We are a young ship-survey company, and surveyors are waiting to try our first machines in cargo holds. We need a battery-powered magnetic crawler on tracks that carries thickness-measuring gear up steel hold walls, so that nobody has to build scaffolding.

1. It carries 9 kg of measuring gear up walls of 70 degrees, on any heading. The walls are bare, painted, or rusty under paint.
2. Our measuring arm bolts on by its foot: four M6 holes on 24 x 60 mm, and two 6 mm dowels 60 mm apart, midway between the rows. It takes 48 V, 1 A and a serial pair through a four-pole M12 plug.
3. It travels at least 6 m a minute.
4. It drives over weld seams and cables 10 mm high.
5. It runs at 48 V and draws at most 410 W, arm included. One charge lasts at least 1.5 hours.
6. Without the arm it stays within 600 mm long, 500 mm wide and 350 mm high, to pass the access hatches. Two people lift it, so it weighs under 50 kg without measuring gear.
7. It stays where it is when power fails. It has a stop button, stops within a second of losing its radio link, and takes a safety rope.
8. The operator sees the way ahead, and reads the tilt and the distance to steelwork on both sides up to 8 m.
9. Holds drip and are full of rust dust. The electronics must survive both.
10. We expect five a year. A small machine workshop with one fitter builds them, and there is no money for moulds or casting patterns. Worn parts are changed with hand tools.
11. This is a premium tool. Early delivery matters more than the last saving, but we want proven bought parts wherever they exist.

**Design reasoning**

**What the wall asks for**

I allow 41 kg for the crawler, so 50 kg climbs with the gear. At 70 degrees the pull down the wall is 50 × 9.81 × sin 70° = 461 N, and 168 N presses on the wall. If rust gives a friction of only 0.25, the magnets must add 461 / 0.25 − 168, or about 1,680 N.

Steering on bare steel loads the drives most, because there the magnets grip hardest.

**Where the magnets sit, and what carries them**

| Choice | Option | At the brief's limits | Result |
|---|---|---|---|
| Magnets | Fixed under the belly | Must clear 10 mm seams, and a 9 mm magnet keeps little of its pull at that gap | Out |
| Magnets | In a moulded rubber belt | Needs a mould for ten belts a year | Out |
| Magnets | Screwed to a roller chain with tabs | Touch the wall; chain and magnets are bought parts | Chosen |
| Wall run | Four fixed sprockets a side | A cable under the front one lifts the middle of the run too | Out |
| Wall run | Inner sprockets on swing links | 15° on an 83 mm link gives 21 mm of travel | Chosen |
| Motors | Across the frame, opposite each other | 2 × 170 mm of motor and gearhead in 270 mm | Out |
| Motors | Lengthwise, with bevel gearboxes | Both fit under the deck | Chosen |

**Chain and magnets**

The chain is 08B, with a 12.7 mm pitch and 83 links a side. Every plain outer link carries a 40 x 22 x 9 mm neodymium block, 82 in all. The flat run is 249 mm between the fixed wall sprockets, so ten magnets a side touch the wall, at times nine.

Each block holds 200 N on bare steel. I assume 150 N through paint and 100 N on rust. On rust that makes 20 × 100 = 2,000 N, and the friction needed falls to 461 / 2,168 = 0.21. With nine a side it is 461 / 1,968 = 0.23.

The blocks' long edges are rounded to 2 mm, so that they roll on and off the wall. Flat-bottomed counterbores keep the screws from wedging the brittle magnet apart.

**Keeping the chain on the wall and taut**

The end sprockets have 16 teeth and sit 41 mm higher than the 12-tooth wall sprockets, so the chain meets a seam on a slope. Each inner wall sprocket hangs on a 12 mm aluminium link, pressed down by a leaf spring that lets go just below level. A pin in a slot stops the link at 15° either way.

As the links swing, the loop needs more or less chain. Two sprung rollers a side supply it. Each roller sits 80 mm out on an arm, which a coil of 5 mm square wire turns at 0.74 Nm a degree. With 16° of preload that is 11.8 Nm, or 148 N across the arm and an estimated 580 N in the chain. At the lower stop, 26° × 0.74 = 19.2 Nm bends the wire to 920 MPa, or about 1,080 MPa with the curvature factor, against a strength of 1,800 MPa.

The arms move only 3° up and 10° down, which keeps the magnets off the tensioner cups. Chain wear is therefore taken up elsewhere: a jack screw draws each rear axle along a slot.

**Torque from motor to sprocket**

- Climbing: 461 / 2 × 0.0325 m = 7.5 Nm a side.
- Turning on bare steel at a friction of 0.5: 0.5 × 4,000 N × 0.249 m / 4 = 125 Nm. Tracks 356 mm apart need 350 N each, or 11.4 Nm.
- Together: 19 Nm a side, before chain losses.

A 134 W servomotor gives 0.32 Nm at 4,000 rpm. Through 100:1 that is 32 Nm, of which I count on 27 Nm after losses, at 40 rpm. Gearhead and bevel gearbox are both rated at 30 Nm, with 45 Nm peak.

At 27 Nm the chain pulls 830 N, and with the tensioner arms in their normal place its two runs add up to 2 × 580 N. That makes at most 1,990 N, acting 33 mm outside the bearing: 66 Nm of bending. At the 1.5 mm radius where the shaft's 16 mm tail begins, I estimate 140 MPa of rotating bending. The shaft is therefore turned from bar tempered to 1,000 MPa. The radius's notch factor, and the higher pull with the arms at their lower stop, must still go into a fatigue sum.

The 0.5 Nm motor brake closes when power fails. It could hold 50 Nm at the sprocket, so the gears' 45 Nm peak is the limit; standing at 70 degrees asks for 7.5 Nm.

**Frame and pieces at five a year**

Two 20 mm side plates, a 14 mm deck and a 12 mm cross wall are screwed into a frame that is open below and at both ends. Nothing that the workshop makes is cast or moulded.

| Pieces | Material | Process and what it asks |
|---|---|---|
| Deck, side plates, cross wall | Aluminium 6061-T6 | Milled from plate; edge holes drilled in a jig |
| Swing links, tensioner brackets | Aluminium 6061-T6 | Milled; few setups |
| Bearing flanges, adapters, tensioner cups | Aluminium 6061-T6 | Turned; fits that must be in line share a chucking |
| Sprockets | Steel C45 | Turned, teeth milled, zinc plated |
| Axles, drive shafts, coupling sleeves | 42CrMo4 | Turned from bar |
| Leaf springs | 42CrMo4 | Cut and formed soft, then hardened |
| Tensioner bases, roller barrels, leaf caps, seal sleeves | Stainless 303 | Turned |
| Tensioner arms | Stainless 304 | Cut from 6 mm plate, fitting holes reamed |
| Torsion springs | Spring steel | Coiled in two hands |
| Roller flanges | PA6 | Turned; pressed over a bead |
| Battery trays, laser stands | Aluminium 5052-H32 | Cut and folded from 2 mm sheet |
| Hood, camera tube | Acrylic | Hood panes cut and cemented; tube bored, its caps bedded in silicone |
| Switch box | PA12 | Printed from powder and painted to close its pores |
| Power board | FR4 | Etched, soldered, varnished |

The tensioners' brackets, bases, cups and arms are aluminium or austenitic steel, because magnets pass close by.

**Batteries, cables and stopping**

Two 48 V packs of 3.5 and 15 Ah hang in trays under the deck. They hold 48 × 18.5 = 888 Wh. An ideal diode on each keeps one from feeding the other.

Motor, camera and switch leads rise through two deck slots and enter the hood through split rubber inserts. The motors are alike, not mirrored, so on the left their two leads cross.

The stop button breaks both the feed and the return of the relay coils. A timer also drops the relays 0.1 s after the computer's last pulse, and the computer pulses only while it hears the radio. The brakes have their own supply, which a back-driven motor cannot feed.

Two cameras look forward from a clear tube. Four range finders look sideways through the hood, and an attitude unit reads the tilt.

**Building and servicing it**

1. Screw the side plates to the cross wall; fit axles, links and sprockets.
2. Fit the drives, then the deck.
3. Screw the magnets to the open chains on a wooden bench, and lay the chains on with the rear axles let in.
4. Fit the tensioners and set the chain with the jack screws.
5. Fit electronics and hood, and raise the battery trays last. The packs are plugged in from the open bay behind the cross wall.

A worn magnet comes off with two screws. Both packs are unplugged before a tray comes down.

**Check against the brief**

1. 9 kg at 70°: to be tested. Nose down, I estimate 75 N on the uphill magnet of each track. It tips off at about 117 N on bare steel and 88 N on paint. On rust it tilts earlier, at 117 × 100 / 200 = 58 N, and the taut chain must share the load with its neighbours; I estimate that the track peels only at 110 N. A vertical wall would need an anti-tip cart; the rear edges have threads for one. Should the track peel in the test on rust, rusty walls need it too, with magnets of its own, because nose down the rear is the end that lifts.
2. Arm: met. Four M6 holes on 24 x 60 mm and two 6 mm dowel holes 60 mm apart, midway between the rows, are under the nose. The four-pole M12 socket beside them is rated 4 A, for 1 A at 48 V and the serial pair.
3. Speed: met by calculation. 40 rpm × 16 × 12.7 mm = 8.1 m a minute, against 6.
4. 10 mm seams: to be tested. The belly clears the wall by 16 mm. When a cable lifts one end, the links must drop below level, where no spring presses them and the magnets alone hold the middle of the run down. If they don't, the leaf springs must be formed to press further down.
5. Supply: 48 V is met. The continuous ratings add up to 8.5 A, or 408 W, but both motors at their 5.5 A peak would take 528 W alone. The drivers are therefore set to hold each motor's supply to 150 W, just under its continuous 3.3 × 48 = 158 W. With 1.9 A for all else, even full packs at 13 × 4.2 = 54.6 V then give 2 × 150 + 1.9 × 54.6 = 404 W. The 6 W left must cover the drivers' tolerance, so 410 W isn't shown until the draw is measured; if it is exceeded, the drivers are set lower. Above 27 × 150 / 158 = 25.6 Nm a side the crawler slows down. Running time is met: 888 / 410 gives 2.2 hours, against 1.5.
6. Size: met. It is 520 mm long with the chain let right out, 443 mm over the roller axles and 310 mm high, within 600, 500 and 350 mm. Mass: 41 kg is an estimate, to be weighed.
7. Power failure: the brakes hold by their rating; the magnets' grip is to be tested with point 1. The stop button and an M8 rope eye are fitted. On a wall the rope pulls across the eye, which DIN 580 doesn't allow: a swivel eye rated for that pull must replace it. The radio stop is to be timed.
8. Views, tilt and distance: the sensors reach 10.1 m. Ranging through acrylic is to be tested. The attitude unit gives the tilt. The view ahead isn't shown: a dark hold needs a lamp, which isn't in the model yet and whose draw must come off the motors' limit.
9. Drips and dust: gaskets, seals and varnish are in place; to be tested. The cross wall's outer deck screws sit 113.5 mm from the middle, where the hood's sponge strip keeps its full 5 mm of seat; at 125 mm their recesses would leave it only 1 mm.
10. Workshop: no moulds or patterns are needed; one fitter's hours for five a year have still to be added up. Hand tools: met. Magnets, chains and drive sprockets are changed singly. The other sprockets have their bearings pressed in, and link bushes, roller flanges, shaft seals and drive bearings are pressed too. Each crawler therefore comes with ready-pressed spares: rear and pivot sprockets with bearings, whole swing links, whole rollers, and drive shafts in their flanges. Circlip pliers, spanners and hexagon keys change them, at the price of a stock of spares.
11. Price: not costed. Drives, chain and sensors are bought parts; whether the tensioners can be too, and how soon all arrive, must be asked of the suppliers.

Two more points stay open. The tensioners' short travel means that the fitter must watch chain wear, and the stretch at which to reset the jack screws has to be worked out. The bevel gears have little in hand at 27 Nm continuous, so their maker must confirm the rating.

No machine should go to your surveyors before the crawler has held on a rusty wall at 70°, nose down with 9 kg of gear, and its draw has been measured with the motors' power limit set. The model still lacks the lamp, the swivel eye and the anti-tip cart; the cart's hitch and the pull of its magnets have to be worked out from the test on rust.

design.py (build123d, millimetres) builds the pieces and their assembly, and ends with product, the parts list, where each made piece names the folder of its shop programs. Its other words: bodies: what moves as one, the first standing still; joins: how the copies of a body hold; joints: a tree, each at 0 in the pose drawn; stops: copies that meet at the end of a range; couples: gears, screws, belts and cables; rolls: how it runs on the floor; springs: their two ends; cables: drawn only; order: each copy with the way it comes from, and how far; show: about six seconds of the product at work; along: threaded on before the wire is fixed; carries: the load of its use; yearly: how many are made in a year; spec: the ratings, loads, sizes and flows of such a product; drives: what moves each axis; tools: tool points with their payload. Part 1 of 3:

FILE: design.py
"""Magnetic track crawler for the inspection of ships' holds. x runs to the rear, the left track lies at -y, the wall is z = 0."""

import math
from functools import cache

from build123d import *


# ---------------------------------------------------------------- standards
lead_in, edge_break = 0.5, 0.3
slip, running = 0.02, 0.05  # play of a located and of a running shaft
bearing_grip = 0.01  # on an outer ring that turns and has no circlip
thread_pitch = {3: 0.5, 4: 0.7, 5: 0.8, 6: 1, 8: 1.25, 10: 1.5}
tap_drill = {3: 2.5, 4: 3.3, 5: 4.2, 6: 5, 8: 6.8}
clearance = {3: 3.4, 4: 4.5, 5: 5.5, 6: 6.6, 8: 8.5}
counterbore = {4: (7.5, 4.4), 5: (10, 5.5)}  # diameter, depth
bearings = {"6000": (10, 26, 8), "3901": (12, 24, 10), "6003": (17, 35, 10), "3201": (12, 32, 15.9)}  # bore, outside, width
# DIN 471 on shafts and DIN 472 in bores: groove diameter, thickness, the ring's free edge, height of the lugs
circlips = {10: (9.6, 1, 13.2, 3.3), 12: (11.5, 1, 15.2, 3.3), 15: (14.3, 1, 19, 3.6), 24: (25.2, 1.2, 20.4, 4.4), 32: (33.7, 1.2, 27.4, 5.4), 35: (37, 1.5, 30.4, 5.4)}
groove_play, chip_room = 0.1, 2
keys = {4: (18, 2.5, 1.8), 5: (20, 3, 2.3)}  # DIN 6885 A by width: length, depth in the shaft, depth in the hub
washers = {6: (6.4, 12, 1.6), 10: (10.5, 30, 2.5)}  # ISO 7089 and ISO 7093
spring_pin_d, spring_pin_l, spring_pin_sunk = 4, 8, 4.2  # ISO 8752

# ---------------------------------------------------------------- track: ISO 606 08B-1 chain with K1 tabs on its outer links
chain_pitch, chain_links = 12.7, 83  # one link is cranked
chain_roller_d, chain_inner_w, chain_plate_t, chain_plate_h, chain_waist = 8.51, 7.75, 1.6, 11.8, 9
chain_outer_w, chain_pin_d, chain_pin_l = 11.4, 4.45, 17
tab_height, tab_w, tab_span, tab_holes, tab_hole_d = 8.9, 11, 36, 25.4, 4.3
magnet_l, magnet_w, magnet_t, magnet_round = 40, 22, 9, 2  # the rounded edges roll on and off the wall
end_teeth, road_teeth = 16, 12
tip_d = {end_teeth: 69.5, road_teeth: 53.5}
pitch_d = {z: chain_pitch / math.sin(math.pi / z) for z in tip_d}
tooth_w, tooth_taper, tooth_seat_r = 7.2, 1.3, 4.4

# ---------------------------------------------------------------- frame
road_z = pitch_d[road_teeth] / 2 + tab_height + magnet_t
deck_top = road_z + 110
end_z = deck_top - 69
deck_l, deck_w, deck_t = 490, 310, 14
deck_corner_r = 0.5  # breaks the four upright edges
deck_under = deck_top - deck_t
side_t, side_h, side_flat, side_slant, side_r = 20, 122, 300, 25, 35
side_out = deck_w / 2
side_in = side_out - side_t
belly_z = deck_under - side_h
edge_screws_x = [(k - 2.5) * 94 for k in range(6)]
wall_x, wall_t = -6, 12
wall_screws_y = (-113.5, -62.5, 0, 62.5, 113.5)  # the outer recesses end inside the hood's gasket
wall_screws_z = (deck_under - 22, belly_z + 22)
window_w, window_h, window_r, wall_lead_d = 66, 64, 7, 14
slot_x, slot_y, slot_l, slot_w, slot_round = 116.5, 79, 68, 18, 2
scallop_r, scallop_y, scallop_fillet = 27, 147, 3
spare_holes = [(-159, -35), (-159, 35)]  # M5, for a payload in place of the tube
foot_x, foot_holes, foot_thread, foot_dowel_d, foot_dowel_depth = -226, (24, 60), 9.5, 6, 8  # four M6 and two dowels under the nose, for the measuring arm's foot
cart_holes_z = (deck_under - 28, deck_under - 48)  # M6 in the rear edges, for the anti-tip cart
eye_x = -190  # the safety rope's eye under the deck
thread_depth = {3: 8, 4: 9.5, 5: 13, 6: 12, 8: 14.5}

# ---------------------------------------------------------------- running gear; w is measured outward from the side plate
end_x, pivot_x, link_l = 206, 124.5, 83
chain_w = 23
teeth_in, teeth_out = chain_w - tooth_w / 2, chain_w + tooth_w / 2
end_hub_d, end_hub_w, road_hub_d, road_hub_w = 40, 2, 32, 12
lip_d, lip_w = 21, teeth_out - 2
axle_d, axle_end, axle_thread, axle_shank, axle_tail = 12, 27, 10, 16, 36
axle_key, roller_key = 5, 4  # hexagon sockets, as deep as wide, that hold the pivot and roller axles while their nuts are turned
let_out, take_up, take_up_slope, take_up_w, rear_foot_d = 4, 7.5, 20, 12.1, 26  # the rear axle slides in a slot: in to close the chain, out by one pitch of wear
rear_shank_d, rear_flats, take_up_runout = 16, 12, 4.5  # its two flats run in the slot, and hold it while its nut is turned
jack_thread, jack_l, jack_reach, jack_sink_d = 5, 45, 38.9, 12.4  # the screw that draws it along, from the side plate's rear corner
axle_collar_d, rear_collar_d, journal_d, bush_d = 20, 18, 15, 17
link_w, link_t, link_end_d, link_waist, link_blend, link_play = 1.5, 12, 47, 42, 8, 0.2
bush_l, link_recess_d = 10, 33.5  # the pivot sprocket's hub reaches into the link
tip_boss_w, tip_bearing_w, tip_shoulder_d, tip_hub_d, tip_hub_w, tip_shaft_w = 18.5, 6, 15, 22, 17.8, 3
tip_clip_w = tip_bearing_w + bearings["3901"][2]
link_up, link_down, bush_grip = 15, 15, 0.03  # the swing in degrees
stop_r, stop_d, stop_l, stop_out, stop_slot_w, stop_slot_depth = 42, 6, 20, 6, 7, 6
leaf_x, leaf_z = 151, deck_top - 63
leaf_w, leaf_t, leaf_slope, leaf_flat, leaf_eye_r, leaf_eye, leaf_free = 12, 1.2, 36, 2, 3.1, 270, 6
leaf_tip_r, leaf_tip = 2.4, 170
leaf_cap_d, leaf_cap_l, leaf_cap_thread = 16, 12, 8
spanner_hole = 3  # under the cap, for a hook spanner with a pin

# ---------------------------------------------------------------- drive
drive_y, bevel_ratio, planet_ratio = 73, 1, 100
flange_d, flange_t, flange_spigot_d, flange_l, flange_ring_r, flange_screws = 62, 8, 42, 17.8, 26, 6
seal_bore, seal_d, seal_t, flange_lip_t, flange_lip_d = 22, 30, 4, 1, 25
drive_bearing_w = -flange_lip_t - seal_t - bearings["6003"][2]
shaft_d, shaft_collar_d, shaft_collar_t, shaft_tail_d, shaft_tail_w, shaft_end_w = 17, 21, 2.5, 16, -62, teeth_out - 0.6
shaft_root_r = 1.5  # between tail and collar
sprocket_key_w, wheel_key_w = 13.5, -49
end_washer_d, end_washer_t = 22, 2
mount_d, mount_sunk, mount_square, mount_t = 65, 2, 52, 8
mount_dowel_d, mount_dowel_l, mount_dowel_x, mount_dowel_z = 4, 16, 22.5, 11  # it keeps the overhung drive level
gearbox_half, gearbox_square, gearbox_cover_t, gearbox_screws, gearbox_barrel_d, gearbox_neck_d = 40, 43, 7, 32, 42, 34
gearbox_barrel_z, gearbox_hub_d, gearbox_rib_t, gearbox_web_h, cover_screw_d = (-12, 19.5), 40, 5, 40, 4.5
mitre_d, mitre_toe_d, mitre_back, hollow_d, hollow_floor = 37.5, 25, 21, 25, 19
mitre_room_d, mitre_room_z, mitre_wall, gearbox_core_d = 41, (11, mitre_back + 0.2), 2, 34  # the chamber round each gear's teeth
gearbox_boss_d, gearbox_boss_h, gearbox_boss_x, gearbox_boss_z, gearbox_pilot_d = 14, 45, 21, (-21, 37), 30
boss_hole_d, boss_hole_depth = 5, 10
stub_d, stub_shoulder_d, stub_l, pilot_l = 12, 16, 21, 2.5
adapter_l, adapter_d, adapter_flange_d, adapter_flange_t, adapter_ring_r, adapter_foot_t = 50, 58, 74, 8, 32.5, 8
sleeve_d, sleeve_l = 24, 43
gearhead_d, gearhead_l, gearhead_flange_t, gearhead_back_t = 52, 75, 6, 15
motor_square, motor_holes, motor_pilot_d, motor_shaft_d, motor_flange_t = 57, 47.14, 38.1, 8, 5  # NEMA 23
motor_l, brake_l, driver_l = 52, 18, 25
motor_socket_y, motor_socket_z = 14, 19
motor_sockets = {"power": (1, 12, 22), "signal": (-1, 8, 16)}  # on both motors alike: the side of the axis, the thread, the plug's length
adapter_x = -end_x + gearbox_half
gearhead_x = adapter_x + adapter_l
motor_x = gearhead_x + gearhead_l
motor_end_x = motor_x + motor_l + brake_l + driver_l

# ---------------------------------------------------------------- tensioners; t is measured outward from the bracket
tensioner_x, tensioner_h, tensioner_y = 165, 22, 145
bracket_l, bracket_w, bracket_foot_t, bracket_web_t, bracket_top_r, bracket_fillet, bracket_corner = 46, 40, 5, 8, 14, 3, 2
bracket_bolt_x, bracket_bolt_in, base_pin_r = 15, 27, 11
base_flange_d, base_flange_t, base_step_d, base_step_t, cup_d, cup_play = 49, 4.5, 38, 8.5, 36, 0.2
# The hard-anodised cup turns on the base's skirt, in grease behind the O-ring; outside the O-ring it runs clear.
cup_bore, cup_relief_d, cup_relief_t, cup_seat_t, cup_floor_t = 32, 32.5, 16.3, 38, 45.5
base_floor_t, base_seat_t, skirt_bore, skirt_t = 20.5, 27, 29.4, 37.5
cup_end_t, cup_boss_d, cup_boss_t = 55, 24, 60
o_ring_bore, o_ring_cord, o_groove_d, o_groove_t, o_groove_w = 29, 1.5, 29.6, 17.2, 2
keeper_thread, keeper_t, keeper_l, keeper_head_d, keeper_slot_w, keeper_floor_r = 3, 13.4, 6, 5.5, 5.7, 14.8  # the screw whose head keeps and stops the cup
# Each end of the coil butts on a pin and leans on a seat in the same piece, base or cup, so that only torque passes between the two.
coil_wire, coil_r, coil_pitch, coil_turns, coil_preload = 5, 11.5, 5.6, 3.5, 16  # square wire; turns from pin to pin; 0.74 Nm a degree, so 11.9 Nm and 580 N in the chain
coil_wire_r = 0.5  # the square wire's rounded edges
coil_seat_d, coil_pin_d, coil_pin_l, coil_pin_r, coil_pin_sunk = 28.8, 6, 12, 10.8, 7.5
arm_w, arm_t, arm_l, arm_corner, arm_roller, arm_spare, arm_pin_r = 22, 6, 111, 6, 80, 102, 8.3
arm_angle, arm_up, arm_down = 32, 3, 10  # degrees; the stops keep the magnets off the cup, and pay out no more chain than a link's swing takes
roller_d, roller_l, roller_flange_t, barrel_d, barrel_step_d, barrel_waist_d, roller_sunk, ring_grip = 50, 36, 6, 36, 32, 22, 2, 0.1
bead_d, bead_w = 33, 1.5  # a flange snaps over this bead, and stays on when it swells in the wet
roller_axle_d, roller_collar_d, roller_thread, roller_thread_l, roller_stub = 10, 14.5, 8, 12, 10.5
tensioner_z = deck_top + tensioner_h
roller_x = tensioner_x - arm_roller * math.cos(math.radians(arm_angle))
roller_z = tensioner_z - arm_roller * math.sin(math.radians(arm_angle))
arm_face_w = tensioner_y + cup_boss_t - side_out
roller_bearing_w = (chain_w - roller_l / 2 + roller_sunk, chain_w + roller_l / 2 - roller_sunk - bearings["6000"][2])
cup_offset = (arm_down - arm_up) / 2  # the cup stands so far from the middle of its travel
cup_pin_angle = 90 - arm_angle - cup_offset

# ---------------------------------------------------------------- housings on the deck
pane_t = 5
gasket_t, gasket_gap = 2, 1.4  # the cleats stand on the deck and leave the gasket this gap under the panes
front_box_x, front_box_l, front_box_w, front_box_h = -139, 78, 290, 158
rear_box_l, rear_box_w, rear_box_h = 155, 248, 145
rear_box_x = front_box_x + front_box_l
rear_box_end = rear_box_x + rear_box_l
pass_w, pass_h = 124, 24  # the opening between the boxes
cleat_l, cleat_w, cleat_h, front_cleats_y, rear_cleats_x = 16, 12, 12, (114, 126), (-48, 54)
payload_x, payload_d, payload_l, payload_wall, payload_flat, payload_cap_t, payload_thread = -183, 70, 140, 3, 1, 12, 11
payload_z = deck_top + payload_d / 2 - payload_flat
payload_seat_d, payload_play = 65, 0.1
payload_screw_y = (payload_l - payload_cap_t) / 2
shelf_w, shelf_tenon, shelf_play, camera_y, camera_size, camera_screws, camera_lead_d = 36, 3, 0.3, 44, 22, 16, 10
camera_socket, camera_slot_w = (3, 7, 4), 6  # for a JST SH plug, which passes shelf, tube and deck
lead_seal_d, lead_seal_l = 11, deck_t + payload_wall - payload_flat  # a split rubber bung, squeezed between lead and hole

# ---------------------------------------------------------------- electrics
sheet_t, sheet_r, tray_flange, tray_screw_in, tray_lead_d, grommet_bore = 2, 2, 18, 10, 16, 12
centre_tray_x, centre_tray_w, centre_tray_h, centre_pack_l, centre_pack_h = (-148, -36), 66, 86, 106, 75
rear_tray_x, rear_tray_w, rear_strap_w = (54, 223), 221, 56
rear_pack_x, rear_pack_l, rear_pack_w, rear_pack_h = 108, 96, 224, 70  # it stays 5 under the motors' plugs
tray_rise_x, tray_lip_l, tray_lip_h = 159, 70, 25  # behind the battery the floor rises as the side plates do
strap_screw_y, panel_screw_y = 20, 95
belt_w, belt_t, belt_y, belt_slot_w, belt_slot_l = 20, 1.5, 40, 22, 4  # the straps round the batteries
rear_tray_h = side_h - belt_t
centre_socket_z, rear_socket_z = deck_under - 66, belly_z + 30  # once its tray is up, each battery is plugged from the open bay behind the cross wall
pack_thread, pack_plug_l, plug_hole_d, pack_lead_y = 12, 30, 20, 15
panel_z, panel_y, panel_hole_d, panel_thread = deck_top - 42, 50, 22.5, 22  # IEC 60947-5-1 22 mm mounting holes
switch_box_w, switch_box_h, switch_box_depth, switch_box_drop, switch_box_wall, switch_box_r = 150, 60, 43, 7, 3, 6  # it seals the backs of switch, socket and button
ear_d, ear_l, ear_span, ear_post_d = 10, 12, 38, 8
tapping_d, tapping_l, tapping_pilot, tapping_depth = 2.9, 9.5, 2.3, 9
gland_thread, gland_hole_d, gland_in, gland_out, gland_nut = 12, 12.3, 8, 22, (17, 4)
terminals_in = 26  # from the panel to the terminals of switch, socket and button
diodes_size, diodes_holes, diodes_drop = (16, 50, 24), 58, 24
feed_y = 68  # of the leads from main switch and stop button
camera_lead_z = deck_top - 25
standoff_h, board_t = 8, 1.6
board_x, board_l, board_w, board_hole_in, board_hole_d = 45, 50, 208, 4, 3.2
computer_x, computer_l, computer_w, computer_hole_in = -18.5, 72, 100, 3  # Pico-ITX
laser_h, laser_l, laser_t, laser_lift, laser_holes = 81, 55, 30, 8, 60
lasers_at = [(-116, 111), (-34, 89.5)]  # x of the mounting face, y of the middle
stand_w, stand_foot, stand_screws, stand_screw_in = 40, 26, 24, 15
imu_at, imu_holes, radio_at, radio_holes, tab_t = (-108, -22), 30, (-108, 25), 48, 2
comb_y, comb_w, comb_h, comb_z, comb_lip = 69, 52, 24, 14, 3
comb_leads = {"camera": (51, 3), "signal": (drive_y - motor_socket_y, 4), "feed": (feed_y, 5), "extra": (76, 4), "power": (drive_y + motor_socket_y, 5)}  # y, diameter
socket_l, socket_thread, elbow_z, elbow_l = 8, 6, 4, 16
extra_y = comb_leads["extra"][0]  # the lead of the brake chopper on the left, of the measuring arm on the right
chopper_x, chopper_size, chopper_holes = 51, (40, 70, 18), 82
arm_socket_x, arm_socket_d, arm_socket_l = -240, 18, 45
clip_x, clip_w, clip_t, clip_hole = -215, 12, 2, 16
laser_sockets_y, link_socket_x, extra_socket_y, plugged = (56, lasers_at[1][1]), -5, 98, 4  # on the board
computer_socket_in, computer_socket_h, computer_sockets_y = 6, 9, {"camera": 18, "signal": 34}

SIDES = (-1, 1)
CORNERS = [(side, end) for side in SIDES for end in (-1, 1)]  # end: -1 front, 1 rear
DOWN, UP = (Align.CENTER, Align.CENTER, Align.MAX), (Align.CENTER, Align.CENTER, Align.MIN)


def polar(r, degrees):
    return Vector(r * math.cos(math.radians(degrees)), r * math.sin(math.radians(degrees)))


def grid(dx, dy, x=0, y=0):
    return [(x + a * dx / 2, y + b * dy / 2) for a in SIDES for b in SIDES]


def ring(r, count, start=0):
    return [tuple(polar(r, start + 360 * k / count))[:2] for k in range(count)]


edge_screws = [(x, side * (side_out - side_t / 2)) for side in SIDES for x in edge_screws_x]
deck_screws = edge_screws + [(wall_x, y) for y in wall_screws_y]
bracket_bolts = [(end * tensioner_x + a * bracket_bolt_x, side * (tensioner_y - bracket_bolt_in)) for side, end in CORNERS for a in SIDES]
front_cleats = [(x - end * (pane_t + cleat_w / 2), side * y) for end, x, y in zip(SIDES, (front_box_x, rear_box_x), front_cleats_y) for side in SIDES]
rear_cleats = [(x, side * (rear_box_w / 2 - pane_t - cleat_w / 2)) for x in rear_cleats_x for side in SIDES]
payload_screws = [(payload_x, side * payload_screw_y) for side in SIDES]
camera_holes = [(payload_x, side * camera_y) for side in SIDES]
tray_out = sheet_t + tray_screw_in
centre_tray_screws = [(x + end * tray_out, side * strap_screw_y) for end, x in zip(SIDES, centre_tray_x) for side in SIDES]
rear_tray_screws = [(x + end * tray_out, side * y) for end, x, y in zip(SIDES, rear_tray_x, (strap_screw_y, panel_screw_y)) for side in SIDES]
centre_pack_x = sum(centre_tray_x) / 2
rear_pack_front, rear_pack_back = rear_pack_x - rear_pack_l / 2, rear_pack_x + rear_pack_l / 2
foot_screws, foot_dowels = grid(*foot_holes, foot_x), [(foot_x, side * foot_holes[1] / 2) for side in SIDES]
chopper_screws, clip_screw = [(chopper_x + a * chopper_holes / 2, -extra_y) for a in SIDES], (clip_x, extra_y + clip_hole)
under_screws = centre_tray_screws + rear_tray_screws + chopper_screws + [clip_screw]
board_holes = [(a * (board_l / 2 - board_hole_in), b * (board_w / 2 - board_hole_in)) for a in SIDES for b in (-1, 0, 1)]
computer_holes = grid(computer_l - 2 * computer_hole_in, computer_w - 2 * computer_hole_in)
standoffs = [(board_x + x, y) for x, y in board_holes] + [(computer_x + x, y) for x, y in computer_holes]
lasers = [(x, side * y) for side in SIDES for x, y in lasers_at]
stand_holes = [(x + stand_screw_in, y + a * stand_screws / 2) for x, y in lasers for a in SIDES]
sensor_screws = [(x, y + a * span / 2) for (x, y), span in ((imu_at, imu_holes), (radio_at, radio_holes)) for a in SIDES]
wall_leads = [(-camera_y, camera_lead_z), (camera_y, camera_lead_z), (extra_y, camera_lead_z)]
ears = grid(ear_span, switch_box_w + ear_d, -switch_box_drop)  # up and across, from the middle of the charge socket
diodes_screws = [(-diodes_drop, side * diodes_holes / 2) for side in SIDES]
stop_angle = (link_up - link_down) / 2
stop_x, stop_z = pivot_x - polar(stop_r, stop_angle).X, road_z + polar(stop_r, stop_angle).Y


# ================================================================ features

def stepped(z, *rows, bore=False):
    """Corners (diameter, z) of a turned face from z on. A row is a diameter and where it ends; every edge that stands out gets its lead-in."""
    way, points = (1 if bore else -1), []
    sizes = [None, *(d for d, _ in rows), None]
    for before, (d, end), after in zip(sizes, rows, sizes[2:]):
        steps = [99 if other is None else way * (other - d) for other in (before, after)]
        a, b = [lead_in if step >= 5 else edge_break if step >= 1.8 else 0 for step in steps]
        points += [(d + way * 2 * a, z), (d, z + a)][not a:] + [(d, end - b), (d + way * 2 * b, end)][:1 + bool(b)]
        z = end
    return points


def half_section(outside, inside=None):
    """The sketch that a turned piece is revolved from."""
    inside = inside or [(0, outside[0][1]), (0, outside[-1][1])]
    with BuildSketch(Plane.XZ) as section:
        with BuildLine():
            Polyline(*[(d / 2, z) for d, z in outside + inside[::-1]], close=True)
        make_face()
    return section.sketch


def drum(d, z0, z1, mode=Mode.ADD):
    with Locations((0, 0, z0)):
        Cylinder(d / 2, z1 - z0, align=UP, mode=mode)


def drill(d, depth, lead=0):
    Cylinder(d / 2, depth, align=DOWN, mode=Mode.SUBTRACT)
    if lead:
        Cone(d / 2, d / 2 + lead, lead, align=DOWN, mode=Mode.SUBTRACT)


def drill_depth(m, depth):
    return depth + 1.5 * thread_pitch[m] + 0.25


def tapped(m, depth=None):
    depth = depth or thread_depth[m]
    drill(m, depth)
    drill(tap_drill[m], drill_depth(m, depth))


def counterbored(m, through):
    drill(clearance[m], through)
    drill(*counterbore[m])


def on_face(points, z, way=1):
    """Places on the level z, from which holes go down (or up, with way -1)."""
    return Locations(*[Location((x, y, z), (90 - 90 * way, 0, 0)) for x, y in points])


def facing(point, way):
    return Location(Plane(point, z_dir=way))


def circlip_groove(size, face, way):
    """Diameter and z range of the groove for a circlip that lies against the level face, on its side way."""
    d, t = circlips[size][:2]
    return d, *sorted((face, face + way * (t + groove_play)))


def groove(size, d, z0, z1):
    """Cuts a groove of diameter d into a shaft or a bore of that size."""
    beyond = size + math.copysign(0.5, size - d)
    revolve(half_section([(max(d, beyond), z0), (max(d, beyond), z1)], [(min(d, beyond), z0), (min(d, beyond), z1)]), Axis.Z, mode=Mode.SUBTRACT)


def key_seat(width, shaft, z):
    """Cuts the closed seat of a key into a shaft along z, on its +x side."""
    length, depth, _ = keys[width]
    with BuildSketch(Plane.YZ.offset(shaft / 2 - depth)) as seat:
        with Locations((0, z)):
            SlotOverall(length, width, rotation=90)
    extrude(seat.sketch, amount=width, mode=Mode.SUBTRACT)


def keyway(width, bore, z0, z1):
    with Locations((0, 0, z0)):
        Box(bore / 2 + keys[width][2], width, z1 - z0, align=(Align.MIN, Align.CENTER, Align.MIN), mode=Mode.SUBTRACT)


def prism(sketch, z0, z1, mode=Mode.ADD):
    extrude(Pos(0, 0, z0) * sketch, amount=z1 - z0, dir=(0, 0, 1), mode=mode)


def clipped_square(size, corner):
    with BuildSketch() as square:
        Rectangle(size, size)
        chamfer(square.vertices(), corner)
    return square.sketch


def hexagon(across_flats):
    with BuildSketch() as six:
        RegularPolygon(across_flats / 2, 6, major_radius=False)
    return six.sketch


def key_socket(key, face, way):
    """Cuts a broached hexagon socket into the level face, toward way, with room for the chips under it."""
    drum(key, *sorted((face, face + way * (key + chip_room))), Mode.SUBTRACT)
    prism(hexagon(key), *sorted((face, face + way * key)), Mode.SUBTRACT)


def folded(*corners):
    """The section of a folded sheet along these corners of its middle line, in the XZ plane."""
    with BuildSketch(Plane.XZ) as section:
        with BuildLine():
            FilletPolyline(*corners, radius=sheet_r + sheet_t / 2)
        trace(line_width=sheet_t)
    return section.sketch


# ================================================================ frame

def deck_outline():
    with BuildSketch() as outline:
        RectangleRounded(deck_l, deck_w, deck_corner_r)
    return outline.sketch


def make_deck():
    """Its top is z = 0."""
    with BuildPart() as deck:
        prism(deck_outline(), -deck_t, 0)
        with BuildSketch():
            with Locations((slot_x, -slot_y), (slot_x, slot_y)):
                SlotOverall(slot_l, slot_w, rotation=90)
        extrude(amount=-deck_t, mode=Mode.SUBTRACT)
        fillet([e for w in deck.faces().sort_by(Axis.Z)[-1].inner_wires() for e in w.edges()], slot_round)
        with BuildPart(mode=Mode.PRIVATE) as scallop:
            drum(2 * scallop_r, -scallop_fillet, side_t)
            fillet(scallop.edges().sort_by(Axis.Z)[0], scallop_fillet)
        with Locations(*[Plane((end * tensioner_x, side * scallop_y, tensioner_h), (0, 0, 1), (0, side, 0)) for side, end in CORNERS]):
            add(scallop.part, mode=Mode.SUBTRACT)
        with on_face(deck_screws, 0):
            counterbored(5, deck_t)
        for d, points in ((6, bracket_bolts), (5, spare_holes), (8, [(eye_x, 0)]), (camera_lead_d, camera_holes), (clearance[4], front_cleats + rear_cleats + payload_screws)):
            with on_face(points, 0):
                drill(d, deck_t)
        with on_face(standoffs + sensor_screws, 0):
            tapped(3)
        with on_face(stand_holes, 0):
            tapped(4)
        with on_face(under_screws, -deck_t, -1):
            tapped(4)
        with on_face(foot_screws, -deck_t, -1):
            tapped(6, foot_thread)
        with on_face(foot_dowels, -deck_t, -1):
            drill(foot_dowel_d, foot_dowel_depth, lead_in)
            drill(foot_dowel_d - 0.25, foot_dowel_depth + 1)
    return deck.part


def side_outline():
    rise = (deck_l - side_flat) / 2 * math.tan(math.radians(side_slant))
    half = [(deck_l / 2, deck_under), (deck_l / 2, belly_z + rise), (side_flat / 2, belly_z)]
    with BuildSketch() as outline:
        Polygon(*[(-x, z) for x, z in half], *half[::-1], align=None)
        fillet(outline.vertices().sort_by(Axis.Y)[:4], side_r)
    return outline.sketch


def take_up_slot():
    with BuildSketch() as slot:
        with Locations(Vector(end_x, end_z) + polar((take_up - let_out) / 2, -take_up_slope)):
            SlotCenterToCenter(let_out + take_up + 2 * take_up_runout, take_up_w, rotation=-take_up_slope)
    return slot.sketch


jack_way = polar(1, -take_up_slope)
jack_mouth = Vector(end_x, end_z, -side_t / 2) + jack_way * jack_reach
pivot_holes = [(end * pivot_x, road_z) for end in SIDES]
axle_holes = pivot_holes + [(end_x, end_z)]
stop_holes = [(end * stop_x, stop_z) for end in SIDES]
leaf_holes = [(end * leaf_x, leaf_z) for end in SIDES]
flange_holes = [(x - end_x, z + end_z) for x, z in ring(flange_ring_r, flange_screws)]
mount_holes = [(x - end_x, z + end_z) for x, z in ring(flange_ring_r, 4, 45)]
mount_dowel = (mount_dowel_x - end_x, mount_dowel_z + end_z)


def make_left_side_plate():
    """Its outer face is z = 0; x and y are the crawler's x and height."""
    with BuildPart() as plate:
        prism(side_outline(), -side_t, 0)
        with on_face([(-end_x, end_z)], 0):
            drill(flange_d + 0.2, flange_t, lead_in)
        with on_face([(-end_x, end_z)], -flange_t):
            drill(flange_spigot_d, side_t, edge_break)
        with on_face([(-end_x, end_z)], -side_t, -1):
            drill(mount_d, mount_sunk, lead_in)
        with on_face(flange_holes, -flange_t):
            drill(4, side_t)
        with on_face(mount_holes, -flange_t):
            counterbored(4, side_t)
        with on_face([mount_dowel], -flange_t):
            drill(mount_dowel_d, side_t, edge_break)
        with on_face(pivot_holes, 0):
            drill(axle_d, side_t, lead_in)
        prism(take_up_slot(), -side_t, 0, Mode.SUBTRACT)
        with Locations(facing(jack_mouth + jack_way, jack_way)):
            drill(clearance[jack_thread], jack_reach, 1 + (jack_sink_d - clearance[jack_thread]) / 2)
        with on_face(stop_holes, 0):
            drill(stop_d, stop_l - stop_out, lead_in)
            drill(stop_d - 0.25, stop_l - stop_out + 1)
        with on_face(leaf_holes, 0):
            drill(2 * leaf_eye_r, side_t)
        with on_face([(wall_x, z) for z in wall_screws_z], 0):
            counterbored(5, side_t)
        with Locations(*[facing((x, deck_under, -side_t / 2), (0, 1, 0)) for x in edge_screws_x]):
            tapped(5)
        with Locations(*[facing((deck_l / 2, z, -side_t / 2), (1, 0, 0)) for z in cart_holes_z]):
            tapped(6)
    return plate.part


def make_right_side_plate():
    with BuildPart() as plate:
        add(mirror(make_left_side_plate(), Plane.XZ, mode=Mode.PRIVATE))
    return plate.part


def wall_outline():
    with BuildSketch() as outline:
        with Locations((0, belly_z + side_h / 2)):
            Rectangle(2 * side_in, side_h)
        with Locations((-drive_y, end_z), (drive_y, end_z)):
            RectangleRounded(window_w, window_h, window_r, mode=Mode.SUBTRACT)
    return outline.sketch


def make_cross_wall():
    """x and y are the crawler's y and height; the motors pass through its windows."""
    with BuildPart() as wall:
        prism(wall_outline(), -wall_t, 0)
        with on_face(wall_leads, 0):
            drill(wall_lead_d, wall_t, lead_in)
        with on_face([(0, centre_socket_z)], 0):
            drill(plug_hole_d, wall_t, lead_in)
        with Locations(*[facing((y, deck_under, -wall_t / 2), (0, 1, 0)) for y in wall_screws_y], *[facing((side * side_in, z, -wall_t / 2), (side, 0, 0)) for side in SIDES for z in wall_screws_z]):
            tapped(5)
    return wall.part


# ================================================================ sprockets, axles and links; z is w

def tooth_gap(teeth):
    """Half of the ISO 606 gap on +x: the roller's centre, the end of its seat, the flank's centre and radius, and the seat's half angle."""
    centre, half = Vector(pitch_d[teeth] / 2, 0), (125 - 90 / teeth) / 2
    flank_r = round(0.008 * chain_roller_d * (teeth**2 + 180))
    return centre, centre + polar(tooth_seat_r, 180 - half), centre + polar(tooth_seat_r + flank_r, 180 - half), flank_r, half


def flank_end(teeth):
    """Where the flank has left the blank, as an angle about the flank's centre."""
    _, _, centre, r, half = tooth_gap(teeth)
    return next(a for a in range(math.ceil(-half), 0) if (centre + polar(r, a)).length > tip_d[teeth] / 2 + 0.2)


def cut_teeth(teeth):
    centre, seat_end, flank_centre, r, half = tooth_gap(teeth)
    last = flank_end(teeth)
    with BuildSketch() as gap:
        with BuildLine():
            ThreePointArc(centre + polar(tooth_seat_r, 180), centre + polar(tooth_seat_r, 180 - half / 2), seat_end)
            flank = ThreePointArc(seat_end, flank_centre + polar(r, (last - half) / 2), flank_centre + polar(r, last))
            Line(flank @ 1, (tip_d[teeth] / 2 + 2, 0))
            mirror(about=Plane.XZ)
        make_face()
    with BuildSketch() as gaps:
        with PolarLocations(0, teeth):
            add(gap.sketch)
    prism(gaps.sketch, teeth_in, teeth_out, Mode.SUBTRACT)


def sprocket_outside(teeth, z, *hub):
    root = round(pitch_d[teeth] - chain_roller_d + 0.5)
    return stepped(z, *hub, (root, teeth_in + 1))[:-4] + [(root, teeth_in), (tip_d[teeth], teeth_in + tooth_taper), (tip_d[teeth], teeth_out - tooth_taper), (root, teeth_out)]


def drive_sprocket_profile():
    return sprocket_outside(end_teeth, end_hub_w, (end_hub_d, teeth_in)), stepped(end_hub_w, (shaft_d, teeth_out), bore=True)


def make_drive_sprocket():
    with BuildPart() as sprocket:
        revolve(half_section(*drive_sprocket_profile()), Axis.Z)
        cut_teeth(end_teeth)
        keyway(5, shaft_d, end_hub_w, teeth_out)
    return sprocket.part


def idler_profile(teeth, hub_d, hub_w, bearing):
    return sprocket_outside(teeth, hub_w, (hub_d, teeth_in)), stepped(hub_w, (bearings[bearing][1], lip_w), (lip_d, teeth_out), bore=True)


rear_idler, pivot_idler = (end_teeth, end_hub_d, end_hub_w, "3201"), (road_teeth, road_hub_d, road_hub_w, "3901")


def idler(teeth, hub_d, hub_w, bearing):
    _, seat, width = bearings[bearing]
    with BuildPart() as sprocket:
        revolve(half_section(*idler_profile(teeth, hub_d, hub_w, bearing)), Axis.Z)
        groove(seat, *circlip_groove(seat, lip_w - width, -1))
        cut_teeth(teeth)
    return sprocket.part


def make_rear_sprocket():
    return idler(*rear_idler)


def make_pivot_sprocket():
    return idler(*pivot_idler)


def tip_sprocket_profile():
    return sprocket_outside(road_teeth, tip_shaft_w, (axle_d, tip_clip_w), (tip_shoulder_d, tip_hub_w), (tip_hub_d, teeth_in))


def make_tip_sprocket():
    with BuildPart() as sprocket:
        revolve(half_section(tip_sprocket_profile()), Axis.Z)
        groove(axle_d, *circlip_groove(axle_d, tip_bearing_w, -1))
        cut_teeth(road_teeth)
    return sprocket.part


def axle_profile(*middle):
    return stepped(-axle_tail, (axle_thread, -axle_shank), *middle, (axle_d, axle_end))


def rear_axle_profile():
    return axle_profile((rear_shank_d, 0), (rear_foot_d, link_w), (rear_collar_d, lip_w - bearings["3201"][2]))


def pivot_axle_profile():
    return axle_profile((axle_d - slip, 0), (axle_collar_d, link_w), (journal_d - running, lip_w - bearings["3901"][2]))


link_clip_w = link_w + bush_l + link_play


def make_rear_axle():
    """The jack screw goes through its shank along x."""
    with BuildPart() as axle:
        revolve(half_section(rear_axle_profile()), Axis.Z)
        with Locations(*[(0, side * (rear_flats + rear_shank_d) / 2) for side in SIDES]):
            Box(rear_shank_d, rear_shank_d, axle_shank, align=DOWN, mode=Mode.SUBTRACT)
        with Locations(facing((rear_shank_d / 2, 0, -side_t / 2), (1, 0, 0))):
            drill(jack_thread, rear_shank_d)
        groove(axle_d, *circlip_groove(axle_d, lip_w, 1))
    return axle.part


def make_pivot_axle():
    with BuildPart() as axle:
        revolve(half_section(pivot_axle_profile()), Axis.Z)
        key_socket(axle_key, -axle_tail, 1)
        groove(journal_d, *circlip_groove(journal_d, link_clip_w, 1))
        groove(axle_d, *circlip_groove(axle_d, lip_w, 1))
    return axle.part


def link_outline():
    with BuildSketch() as outline:
        with Locations((0, 0), (link_l, 0)):
            Circle(link_end_d / 2)
        Rectangle(link_l, link_waist, align=(Align.MIN, Align.CENTER))
        fillet([v for v in outline.vertices() if abs(abs(v.Y) - link_waist / 2) < 0.01], link_blend)
    return outline.sketch


def stop_slot():
    half = (link_up + link_down) / 2 - math.degrees((stop_slot_w - stop_d) / 2 / stop_r)
    with BuildSketch() as slot:
        SlotArc(CenterArc((0, 0), stop_r, -half, 2 * half, mode=Mode.PRIVATE), stop_slot_w)
    return slot.sketch


def make_swing_link():
    seat = bearings["3901"][1]
    with BuildPart() as link:
        prism(link_outline(), link_w, link_w + link_t)
        with on_face([(0, 0)], link_w + link_t):
            drill(link_recess_d, link_t - bush_l)
        with on_face([(0, 0)], link_w, -1):
            drill(bush_d - bush_grip, link_t, lead_in)
        with Locations((link_l, 0)):
            drum(road_hub_d, link_w + link_t, tip_boss_w)
        with on_face([(link_l, 0)], tip_boss_w):
            drill(seat, tip_boss_w - tip_bearing_w, edge_break)
            drill(lip_d, tip_boss_w)
        with Locations((link_l, 0)):
            drum(*circlip_groove(seat, tip_clip_w, 1), mode=Mode.SUBTRACT)
        prism(stop_slot(), link_w, link_w + stop_slot_depth, Mode.SUBTRACT)
    return link.part


def leaf_shape():
    """Middle radius of the leaf's bow, and where the bow ends on the link, from the eye's centre."""
    start = polar(leaf_eye_r + leaf_t / 2, 90 - leaf_slope) + polar(leaf_flat, -leaf_slope)
    level = road_z + link_waist / 2 + leaf_t / 2 - leaf_z
    r = (start.Y - level) / (1 - math.cos(math.radians(leaf_slope)))
    return r, Vector(start.X + r * math.sin(math.radians(leaf_slope)), level)


def make_leaf_spring():
    """Its eye is clamped edgewise by the cap; the curled tip presses the link toward the wall."""
    r, foot = leaf_shape()
    with BuildPart() as leaf:
        with BuildSketch():
            with BuildLine():
                bow = JernArc(foot, (-1, 0), r, -leaf_slope)
                neck = Line(bow @ 1, bow @ 1 + (bow % 1) * leaf_flat)
                JernArc(neck @ 1, neck % 1, leaf_eye_r + leaf_t / 2, leaf_eye)
                sole = Line(foot, foot + Vector(leaf_flat, 0))
                JernArc(sole @ 1, (1, 0), leaf_tip_r + leaf_t / 2, leaf_tip)
            trace(line_width=leaf_t)
        extrude(amount=leaf_w / 2, both=True)
    return leaf.part


def leaf_cap_profile():
    return stepped(0, (leaf_cap_d, leaf_cap_l))


def make_leaf_cap():
    with BuildPart() as cap:
        revolve(half_section(leaf_cap_profile()), Axis.Z)
        with on_face([(0, 0)], 0, -1):
            tapped(6, leaf_cap_thread)
        with Locations(facing((leaf_cap_d / 2, 0, leaf_cap_l / 2), (1, 0, 0))):
            drill(spanner_hole, spanner_hole)
    return cap.part


# ================================================================ drive

def flange_profile():
    seal_w = -flange_lip_t - seal_t
    return (stepped(-flange_l, (flange_spigot_d - slip, -flange_t), (flange_d, 0)),
            stepped(-flange_l, (bearings["6003"][1], seal_w), (seal_d, -flange_lip_t), bore=True)[:-2] + [(seal_d, -flange_lip_t), (flange_lip_d, -flange_lip_t), (flange_lip_d, 0)])


def make_bearing_flange():
    seat = bearings["6003"][1]
    with BuildPart() as flange:
        revolve(half_section(*flange_profile()), Axis.Z)
        groove(seat, *circlip_groove(seat, drive_bearing_w, -1))
        with on_face(ring(flange_ring_r, flange_screws), 0):
            drill(clearance[4], flange_t)
    return flange.part


shaft_root = (shaft_tail_d - slip, drive_bearing_w - shaft_collar_t)


def drive_shaft_profile():
    return stepped(shaft_tail_w, shaft_root, (shaft_collar_d, drive_bearing_w), (shaft_d, shaft_end_w))


def make_drive_shaft():
    """Of quenched and tempered bar, 1000 MPa."""
    with BuildPart() as shaft:
        revolve(half_section(drive_shaft_profile()), Axis.Z)
        fillet(shaft.edges().sort_by_distance((0, 0, shaft_root[1]))[0], shaft_root_r)
        key_seat(5, shaft_d, sprocket_key_w)
        key_seat(5, shaft_tail_d, wheel_key_w)
        with on_face([(0, 0)], shaft_end_w):
            tapped(6)
    return shaft.part


def seal_sleeve_profile():
    start = drive_bearing_w + bearings["6003"][2]
    return stepped(start, (seal_bore, end_hub_w)), stepped(start, (shaft_d + slip, end_hub_w), bore=True)


def make_seal_sleeve():
    """It is clamped between sprocket and bearing, and the seal's lip runs on it."""
    with BuildPart() as sleeve:
        revolve(half_section(*seal_sleeve_profile()), Axis.Z)
    return sleeve.part


def make_end_washer():
    with BuildPart() as washer:
        drum(end_washer_d, 0, end_washer_t)
        drum(clearance[6], 0, end_washer_t, Mode.SUBTRACT)
    return washer.part


def adapter_profile():
    return stepped(0, (adapter_d, adapter_l - adapter_flange_t), (adapter_flange_d, adapter_l)), stepped(0, (gearbox_pilot_d, adapter_l), bore=True)


def make_adapter():
    """One bore centres gearbox and gearhead."""
    with BuildPart() as adapter:
        revolve(half_section(*adapter_profile()), Axis.Z)
        with on_face(grid(gearbox_screws, gearbox_screws), adapter_l):
            drill(clearance[4], adapter_l)
            drill(counterbore[4][0], adapter_l - adapter_foot_t)
        with on_face(ring(adapter_ring_r, 4), adapter_l):
            drill(4, adapter_flange_t)
    return adapter.part


def sleeve_profile():
    return stepped(0, (sleeve_d, sleeve_l)), stepped(0, (stub_d, sleeve_l), bore=True)


def make_coupling_sleeve():
    with BuildPart() as sleeve:
        revolve(half_section(*sleeve_profile()), Axis.Z)
        keyway(4, stub_d, 0, sleeve_l)
    return sleeve.part


# The gearbox: z is its output axis, pointing outward, x its input axis. Teeth and bearings inside the bought units are left out
mount_face = side_in + mount_sunk - drive_y
stub_start = (adapter_l - sleeve_l) / 2 - 0.2
stub_key = stub_start + stub_l / 2


def make_gearbox_housing():
    inner, outer = gearbox_boss_z
    along_x = Plane.YZ
    with BuildPart() as housing:
        drum(gearbox_neck_d, inner + 2, 0)
        drum(gearbox_barrel_d, *gearbox_barrel_z)
        drum(gearbox_hub_d, 0, outer)
        drum(gearbox_neck_d - 4, outer, mount_face - mount_t)
        with Locations(along_x):
            Cylinder(gearbox_neck_d / 2 + 1.5, 2 * (gearbox_half - gearbox_cover_t))
        with Locations(Plane.XY, along_x):
            drum(mitre_room_d + 2 * mitre_wall, mitre_room_z[0] - mitre_wall, mitre_room_z[1] + mitre_wall)
        with BuildSketch(along_x.offset(-gearbox_half), along_x.offset(gearbox_half - gearbox_cover_t)):
            add(clipped_square(gearbox_square, 2.5))
        extrude(amount=gearbox_cover_t)
        chamfer(housing.faces().sort_by(Axis.X)[0].edges(), 0.8)
        with BuildSketch(along_x.offset(gearbox_cover_t - gearbox_half)):
            add(clipped_square(gearbox_square - 5, 4))
        extrude(amount=6)
        with Locations(along_x.offset(gearbox_half)):
            Cylinder((gearbox_pilot_d - slip) / 2, pilot_l, align=UP)
        with Locations((0, 0, (inner + outer) / 2)):
            Box(2 * gearbox_boss_x + 6, gearbox_rib_t, outer - inner + 6)
            Box(2 * gearbox_boss_x + 1, 28, outer - inner - 8)
            with GridLocations(2 * gearbox_boss_x, 0, 2, 1):
                Box(gearbox_rib_t, gearbox_web_h, outer - inner)
        with BuildSketch(Plane.XZ):
            back, edge = gearbox_cover_t - gearbox_half, gearbox_square / 2
            Polygon((back, edge), (back, -edge), (-gearbox_boss_x, inner), (-gearbox_boss_x, outer), align=None)
        extrude(amount=gearbox_rib_t / 2, both=True)
        bosses = [facing((a * gearbox_boss_x, 0, z), (0, 1, 0)) for a in SIDES for z in gearbox_boss_z]
        with Locations(*bosses):
            Cylinder(gearbox_boss_d / 2, gearbox_boss_h)
            with Locations(*[lift(a * gearbox_boss_h / 2, a) for a in SIDES]):
                drill(boss_hole_d, boss_hole_depth)
        with BuildSketch(Plane.XY.offset(mount_face - mount_t)):
            Rectangle(mount_square, mount_square)
            Circle((mount_d - running) / 2, mode=Mode.INTERSECT)
            with Locations(*ring(flange_ring_r, 4, 45)):
                Circle(clearance[4] / 2, mode=Mode.SUBTRACT)
            with Locations(*[(mount_dowel_x, side * mount_dowel_z) for side in SIDES]):
                Circle((mount_dowel_d + slip) / 2, mode=Mode.SUBTRACT)
        extrude(amount=mount_t)
        with Locations(Plane.XY, along_x):
            drum(mitre_room_d, *mitre_room_z, Mode.SUBTRACT)
        drum(gearbox_core_d, -10, mitre_back, Mode.SUBTRACT)
        drum(20.1, inner + 4, 0, Mode.SUBTRACT)
        drum(hollow_d + 0.1, 0, mount_face, Mode.SUBTRACT)
        with Locations(along_x):
            drum(gearbox_core_d, 0, mitre_back, Mode.SUBTRACT)
            drum(stub_shoulder_d + 0.1, 0, gearbox_half + pilot_l, Mode.SUBTRACT)
        with Locations(*[facing((gearbox_half, y, z), (1, 0, 0)) for y, z in grid(gearbox_screws, gearbox_screws)]):
            drill(4, gearbox_cover_t + 3)
        with Locations(*[facing((-gearbox_half, y, z), (-1, 0, 0)) for y, z in grid(gearbox_screws + 1, gearbox_screws + 1)]):
            drill(cover_screw_d + 0.7, 3)
            drum(cover_screw_d, -3, -0.3)
            drill(2, 2)
    return housing.part


def mitre_cone():
    """Corners (diameter, z) of either gear, just inside its pitch cone."""
    return [(d, d / 2 + 0.3) for d in (mitre_toe_d, mitre_d)] + [(mitre_d, mitre_back)]


def make_bevel_wheel():
    end = mount_face - 0.5
    with BuildPart() as wheel:
        revolve(half_section([(20, -16.8), (20, mitre_cone()[0][1]), *mitre_cone(), (hollow_d, mitre_back), (hollow_d, end)]), Axis.Z)
        with on_face([(0, 0)], end):
            drill(shaft_tail_d, end - hollow_floor, lead_in)
        keyway(5, shaft_tail_d, hollow_floor, end)
    return wheel.part


def make_bevel_pinion():
    start = gearbox_half + stub_start
    with BuildPart() as pinion:
        revolve(half_section(mitre_cone() + [(stub_shoulder_d, mitre_back)] + stepped(mitre_back, (stub_shoulder_d, start), (stub_d - slip, start + stub_l))[2:]), Axis.Z)
        key_seat(4, stub_d, gearbox_half + stub_key)
    return pinion.part


# The gearhead and the motor: z is their axis, pointing to the rear, from the front flange on.
def make_gearhead_case():
    with BuildPart() as case:
        drum(gearbox_pilot_d - slip, -pilot_l, 0)
        drum(adapter_flange_d, 0, gearhead_flange_t)
        drum(gearhead_d, 0, gearhead_l)
        prism(clipped_square(motor_square, 2), gearhead_l - gearhead_back_t, gearhead_l)
        drum(stub_shoulder_d + 0.1, -pilot_l, 20, Mode.SUBTRACT)
        drum(44, 19.8, 56.2, Mode.SUBTRACT)
        drum(20.1, 56, gearhead_l, Mode.SUBTRACT)
        with on_face([(0, 0)], gearhead_l):
            drill(motor_pilot_d, pilot_l, lead_in)
        with on_face(ring(adapter_ring_r, 4), gearhead_flange_t):
            drill(clearance[4], gearhead_flange_t)
        with on_face(grid(motor_holes, motor_holes), gearhead_l):
            drill(4, 10)
    return case.part


def make_gearhead_carrier():
    with BuildPart() as carrier:
        revolve(half_section(stepped(-stub_start - stub_l, (stub_d - slip, -stub_start), (stub_shoulder_d, 20), (42, 26))), Axis.Z)
        drum(42, 38, 42)
        with Locations(*ring(13, 3)):
            drum(16, 26, 38)
        with Locations(*ring(13, 3, 60)):
            drum(16, 42, 54)
        key_seat(4, stub_d, -stub_key)
    return carrier.part


def make_gearhead_sun():
    with BuildPart() as sun:
        drum(9.4, 42.5, 56.5)
        drum(24, 54.5, 56)
        drum(20, 56, gearhead_l - 3)
        with BuildSketch(Plane.XY.offset(gearhead_l - 17)):
            add(motor_shaft_section(0))
        extrude(amount=17, mode=Mode.SUBTRACT)
    return sun.part


def motor_shaft_section(play):
    with BuildSketch() as section:
        Circle((motor_shaft_d - play) / 2)
        with Locations((motor_shaft_d - 1 - play / 2, 0)):
            Rectangle(motor_shaft_d, motor_shaft_d, mode=Mode.SUBTRACT)
    return section.sketch


def make_motor_case():
    with BuildPart() as case:
        drum(motor_pilot_d - slip, -1.6, 0)
        prism(clipped_square(motor_square, 2), 0, motor_flange_t)
        prism(clipped_square(motor_square, 16), motor_flange_t, motor_l)
        drum(50, 8, motor_l - 6, Mode.SUBTRACT)
        drum(motor_shaft_d + 0.05, -1.6, motor_l, Mode.SUBTRACT)
        with on_face(grid(motor_holes, motor_holes), motor_flange_t):
            drill(clearance[4], motor_flange_t)
    return case.part


def make_motor_stator():
    with BuildPart() as stator:
        drum(50, 13, motor_l - 11)
        drum(45, 9, motor_l - 7)
        drum(27, 9, motor_l - 7, Mode.SUBTRACT)
    return stator.part

def make_motor_rotor():
    """Shaft, magnets, brake disc and encoder disc."""
    with BuildPart() as rotor:
        prism(motor_shaft_section(slip), -16, -2)
        drum(motor_shaft_d - slip, -2, motor_l + brake_l + 5)
        drum(12, 8.2, motor_l - 6.2)
        drum(26, 13, motor_l - 11)
        drum(40, motor_l + 0.3, motor_l + 3)
        drum(24, motor_l + brake_l + 3, motor_l + brake_l + 4)
    return rotor.part


def make_motor_brake():
    with BuildPart() as brake:
        prism(clipped_square(motor_square - 1, 15.5), motor_l, motor_l + brake_l)
        drum(42, motor_l, motor_l + 3.3, Mode.SUBTRACT)
        drum(12, motor_l, motor_l + brake_l, Mode.SUBTRACT)
    return brake.part


def make_motor_driver():
    """The rear cap with encoder head, driver, an M12 power socket and an M8 serial socket; x points up."""
    start = motor_l + brake_l
    with BuildPart() as cap:
        prism(clipped_square(motor_square, 3), start, start + driver_l)
        with Locations(*grid(motor_square, motor_square)):
            drum(22, start, start + driver_l, Mode.SUBTRACT)
        drum(30, start, start + 7, Mode.SUBTRACT)
        for side, size, _ in motor_sockets.values():
            with Locations((motor_socket_z, -side * motor_socket_y)):
                drum(size, start + driver_l, start + driver_l + socket_l)
    return cap.part


# ================================================================ tensioners; z is t, x points down

def bracket_web():
    foot = Vector(bracket_l / 2, bracket_foot_t - tensioner_h)
    touch = polar(bracket_top_r, math.degrees(math.atan2(foot.Y, foot.X) + math.acos(bracket_top_r / foot.length)))
    with BuildSketch() as web:
        with BuildLine():
            Polyline(touch, foot, (foot.X, -tensioner_h), (-foot.X, -tensioner_h), (-foot.X, foot.Y), (-touch.X, touch.Y))
            ThreePointArc((-touch.X, touch.Y), (0, bracket_top_r), touch)
        make_face()
    return web.sketch


countersink_d = 18.2  # for ISO 10642 M8


def make_tensioner_bracket():
    """The tensioner's face is z = 0, its axis the origin; y points up."""
    foot_top = bracket_foot_t - tensioner_h
    with BuildPart() as bracket:
        with Locations((0, -tensioner_h, 0)):
            Box(bracket_l, bracket_foot_t, bracket_w, align=(Align.CENTER, Align.MIN, Align.MAX))
        fillet(bracket.edges().filter_by(Axis.Y).group_by(Axis.Z)[0], bracket_corner)
        with Locations((0, foot_top, 0)):
            Box(bracket_l, tensioner_h + bracket_top_r, bracket_web_t, align=(Align.CENTER, Align.MIN, Align.MAX))
        fillet(bracket.edges().filter_by(Axis.X).sort_by_distance((0, foot_top, -bracket_web_t))[0], bracket_fillet)
        prism(bracket_web(), -bracket_w, 0, Mode.INTERSECT)
        with on_face([(0, 0)], -bracket_web_t, -1):
            drill(clearance[8], bracket_web_t, (countersink_d - clearance[8]) / 2)
        with on_face([(0, -base_pin_r)], 0):
            drill(spring_pin_d, spring_pin_sunk)
        with Locations(*[facing((a * bracket_bolt_x, foot_top, -bracket_bolt_in), (0, 1, 0)) for a in SIDES]):
            drill(clearance[6], bracket_foot_t)
    return bracket.part


def base_profile():
    return (stepped(0, (base_flange_d, base_flange_t), (base_step_d, base_step_t), (cup_bore - 3 * running, skirt_t)),
            [(coil_seat_d, base_floor_t), (coil_seat_d, base_seat_t), (skirt_bore, base_seat_t + edge_break), (skirt_bore, skirt_t)])


def coil_pin_hole():
    drill(coil_pin_d, coil_pin_sunk)
    drill(coil_pin_d - 0.25, coil_pin_sunk + 0.6)


def keeper_slot():
    """In the underside of the cup; its ends meet the rim of the screw's head."""
    half, rim = math.radians(arm_up + arm_down) / 2, keeper_floor_r + 0.9 * keeper_thread
    with BuildSketch(Plane.YZ) as slot:
        with Locations((0, keeper_t)):
            SlotOverall(round(2 * rim * math.sin(half) + keeper_head_d * math.cos(half), 1), keeper_slot_w)
    return slot.sketch


def make_tensioner_base():
    with BuildPart() as base:
        outside, room = base_profile()
        revolve(half_section(outside), Axis.Z)
        revolve(half_section(room), Axis.Z, mode=Mode.SUBTRACT)
        with on_face([(-coil_pin_r, 0)], base_floor_t):
            coil_pin_hole()
        groove(cup_bore, o_groove_d, o_groove_t, o_groove_t + o_groove_w)
        with on_face([(0, 0)], 0, -1):
            tapped(8)
        with on_face([(base_pin_r, 0)], 0, -1):
            drill(spring_pin_d, spring_pin_sunk)
        with Locations(facing((cup_bore / 2, 0, keeper_t), (1, 0, 0))):
            drill(keeper_slot_w, cup_bore / 2 - keeper_floor_r)
        with Locations(facing((keeper_floor_r, 0, keeper_t), (1, 0, 0))):
            tapped(keeper_thread, keeper_l + 1)
    return base.part


def cup_profile():
    mouth = base_step_t + cup_play
    return (stepped(mouth, (cup_d, cup_end_t), (cup_boss_d, cup_boss_t)),
            [(cup_relief_d + 2 * edge_break, mouth), (cup_relief_d, mouth + edge_break), (cup_relief_d, cup_relief_t), (cup_bore, cup_relief_t + lead_in), (cup_bore, cup_seat_t),
             (coil_seat_d + 2 * edge_break, cup_seat_t), (coil_seat_d, cup_seat_t + edge_break), (coil_seat_d, cup_floor_t), (8, cup_floor_t), (8, cup_boss_t)])


cup_pins = [tuple(polar(arm_pin_r, a * cup_pin_angle))[:2] for a in SIDES]  # one for each hand


def make_tensioner_cup():
    with BuildPart() as cup:
        revolve(half_section(*cup_profile()), Axis.Z)
        with on_face([(coil_pin_r, 0)], cup_floor_t, -1):
            coil_pin_hole()
        with on_face(cup_pins, cup_boss_t):
            drill(spring_pin_d, spring_pin_sunk)
        extrude(keeper_slot(), amount=cup_d / 2, dir=(1, 0, 0), mode=Mode.SUBTRACT)
    return cup.part


def coil_path(hand):
    """From the base's pin to the cup's; hand 1 is right-handed."""
    slant = math.degrees(coil_wire / 2 * coil_pitch / (2 * math.pi * coil_r**2))  # of the square-cut ends
    short = math.degrees(math.asin(coil_pin_d / 2 / coil_pin_r)) + slant
    height = coil_pitch * (coil_turns + (cup_offset - 2 * short) / 360)
    return Pos(0, 0, (base_floor_t + cup_floor_t - height) / 2) * Rot(0, 0, 180 + hand * short) * Edge.make_helix(coil_pitch, height, coil_r, lefthand=hand < 0)


def coil(hand):
    """Of oil-tempered silicon-chrome wire, 1800 MPa, stress-relieved after coiling. The pitch leaves room for the wire to thicken on its inner side."""
    helix = coil_path(hand)
    start = helix @ 0
    with BuildPart() as spring:
        with BuildSketch(Plane(start, (start.X, start.Y, 0), helix % 0)):
            RectangleRounded(coil_wire, coil_wire, coil_wire_r)
        sweep(path=helix, is_frenet=True)
    return spring.part


def make_right_hand_spring():
    return coil(1)


def make_left_hand_spring():
    return coil(-1)


def arm_outline():
    with BuildSketch() as outline:
        Rectangle(arm_l, arm_w, align=(Align.MIN, Align.CENTER))
        fillet(outline.vertices().group_by(Axis.X)[-1], arm_corner)
        Circle(arm_w / 2)
    return outline.sketch


def make_tensioner_arm():
    with BuildPart() as arm:
        prism(arm_outline(), 0, arm_t)
        with on_face([(0, 0)], arm_t):
            drill(clearance[8], arm_t)
        with on_face([(arm_roller, 0), (arm_spare, 0)], arm_t):
            drill(roller_axle_d, arm_t)
        with on_face([(arm_pin_r, 0)], 0, -1):
            drill(spring_pin_d, spring_pin_sunk)
    return arm.part


def barrel_profile():
    half, (_, seat, width) = roller_l / 2, bearings["6000"]
    step, shoulder = half - roller_flange_t, half - roller_sunk - width
    return (stepped(-half, (bead_d, bead_w - half), (barrel_step_d + ring_grip, -step), (barrel_d, step), (barrel_step_d + ring_grip, half - bead_w), (bead_d, half)),
            stepped(-half, (seat - bearing_grip, -shoulder), (barrel_waist_d, shoulder), (seat - bearing_grip, half), bore=True))


def make_roller_barrel():
    with BuildPart() as barrel:
        revolve(half_section(*barrel_profile()), Axis.Z)
    return barrel.part


def roller_flange_profile():
    return stepped(0, (roller_d, roller_flange_t)), stepped(0, (barrel_step_d, roller_flange_t - bead_w - 0.1), (bead_d + 0.3, roller_flange_t), bore=True)


def make_roller_flange():
    with BuildPart() as flange:
        revolve(half_section(*roller_flange_profile()), Axis.Z)
    return flange.part


roller_axle_end = arm_face_w + arm_t + roller_stub


def roller_axle_profile():
    return stepped(chain_w - roller_l / 2 - 0.5, (roller_axle_d, roller_bearing_w[1] + bearings["6000"][2]), (roller_collar_d, arm_face_w), (roller_axle_d - slip, arm_face_w + arm_t / 2), (roller_thread, roller_axle_end))


def make_roller_axle():
    with BuildPart() as axle:
        revolve(half_section(roller_axle_profile()), Axis.Z)
        groove(roller_axle_d, *circlip_groove(roller_axle_d, roller_bearing_w[0], -1))
        key_socket(roller_key, roller_axle_end, -1)
    return axle.part


# ================================================================ track

def track_wheels():
    """Centre and chain radius of each wheel that bends the chain, counter-clockwise as seen from the left."""
    rear = [(Vector(pivot_x, road_z), pitch_d[road_teeth] / 2), (Vector(end_x, end_z), pitch_d[end_teeth] / 2), (Vector(roller_x, roller_z), (barrel_d + chain_plate_h) / 2)]
    return rear + [(Vector(-c.X, c.Y), r) for c, r in rear[::-1]]
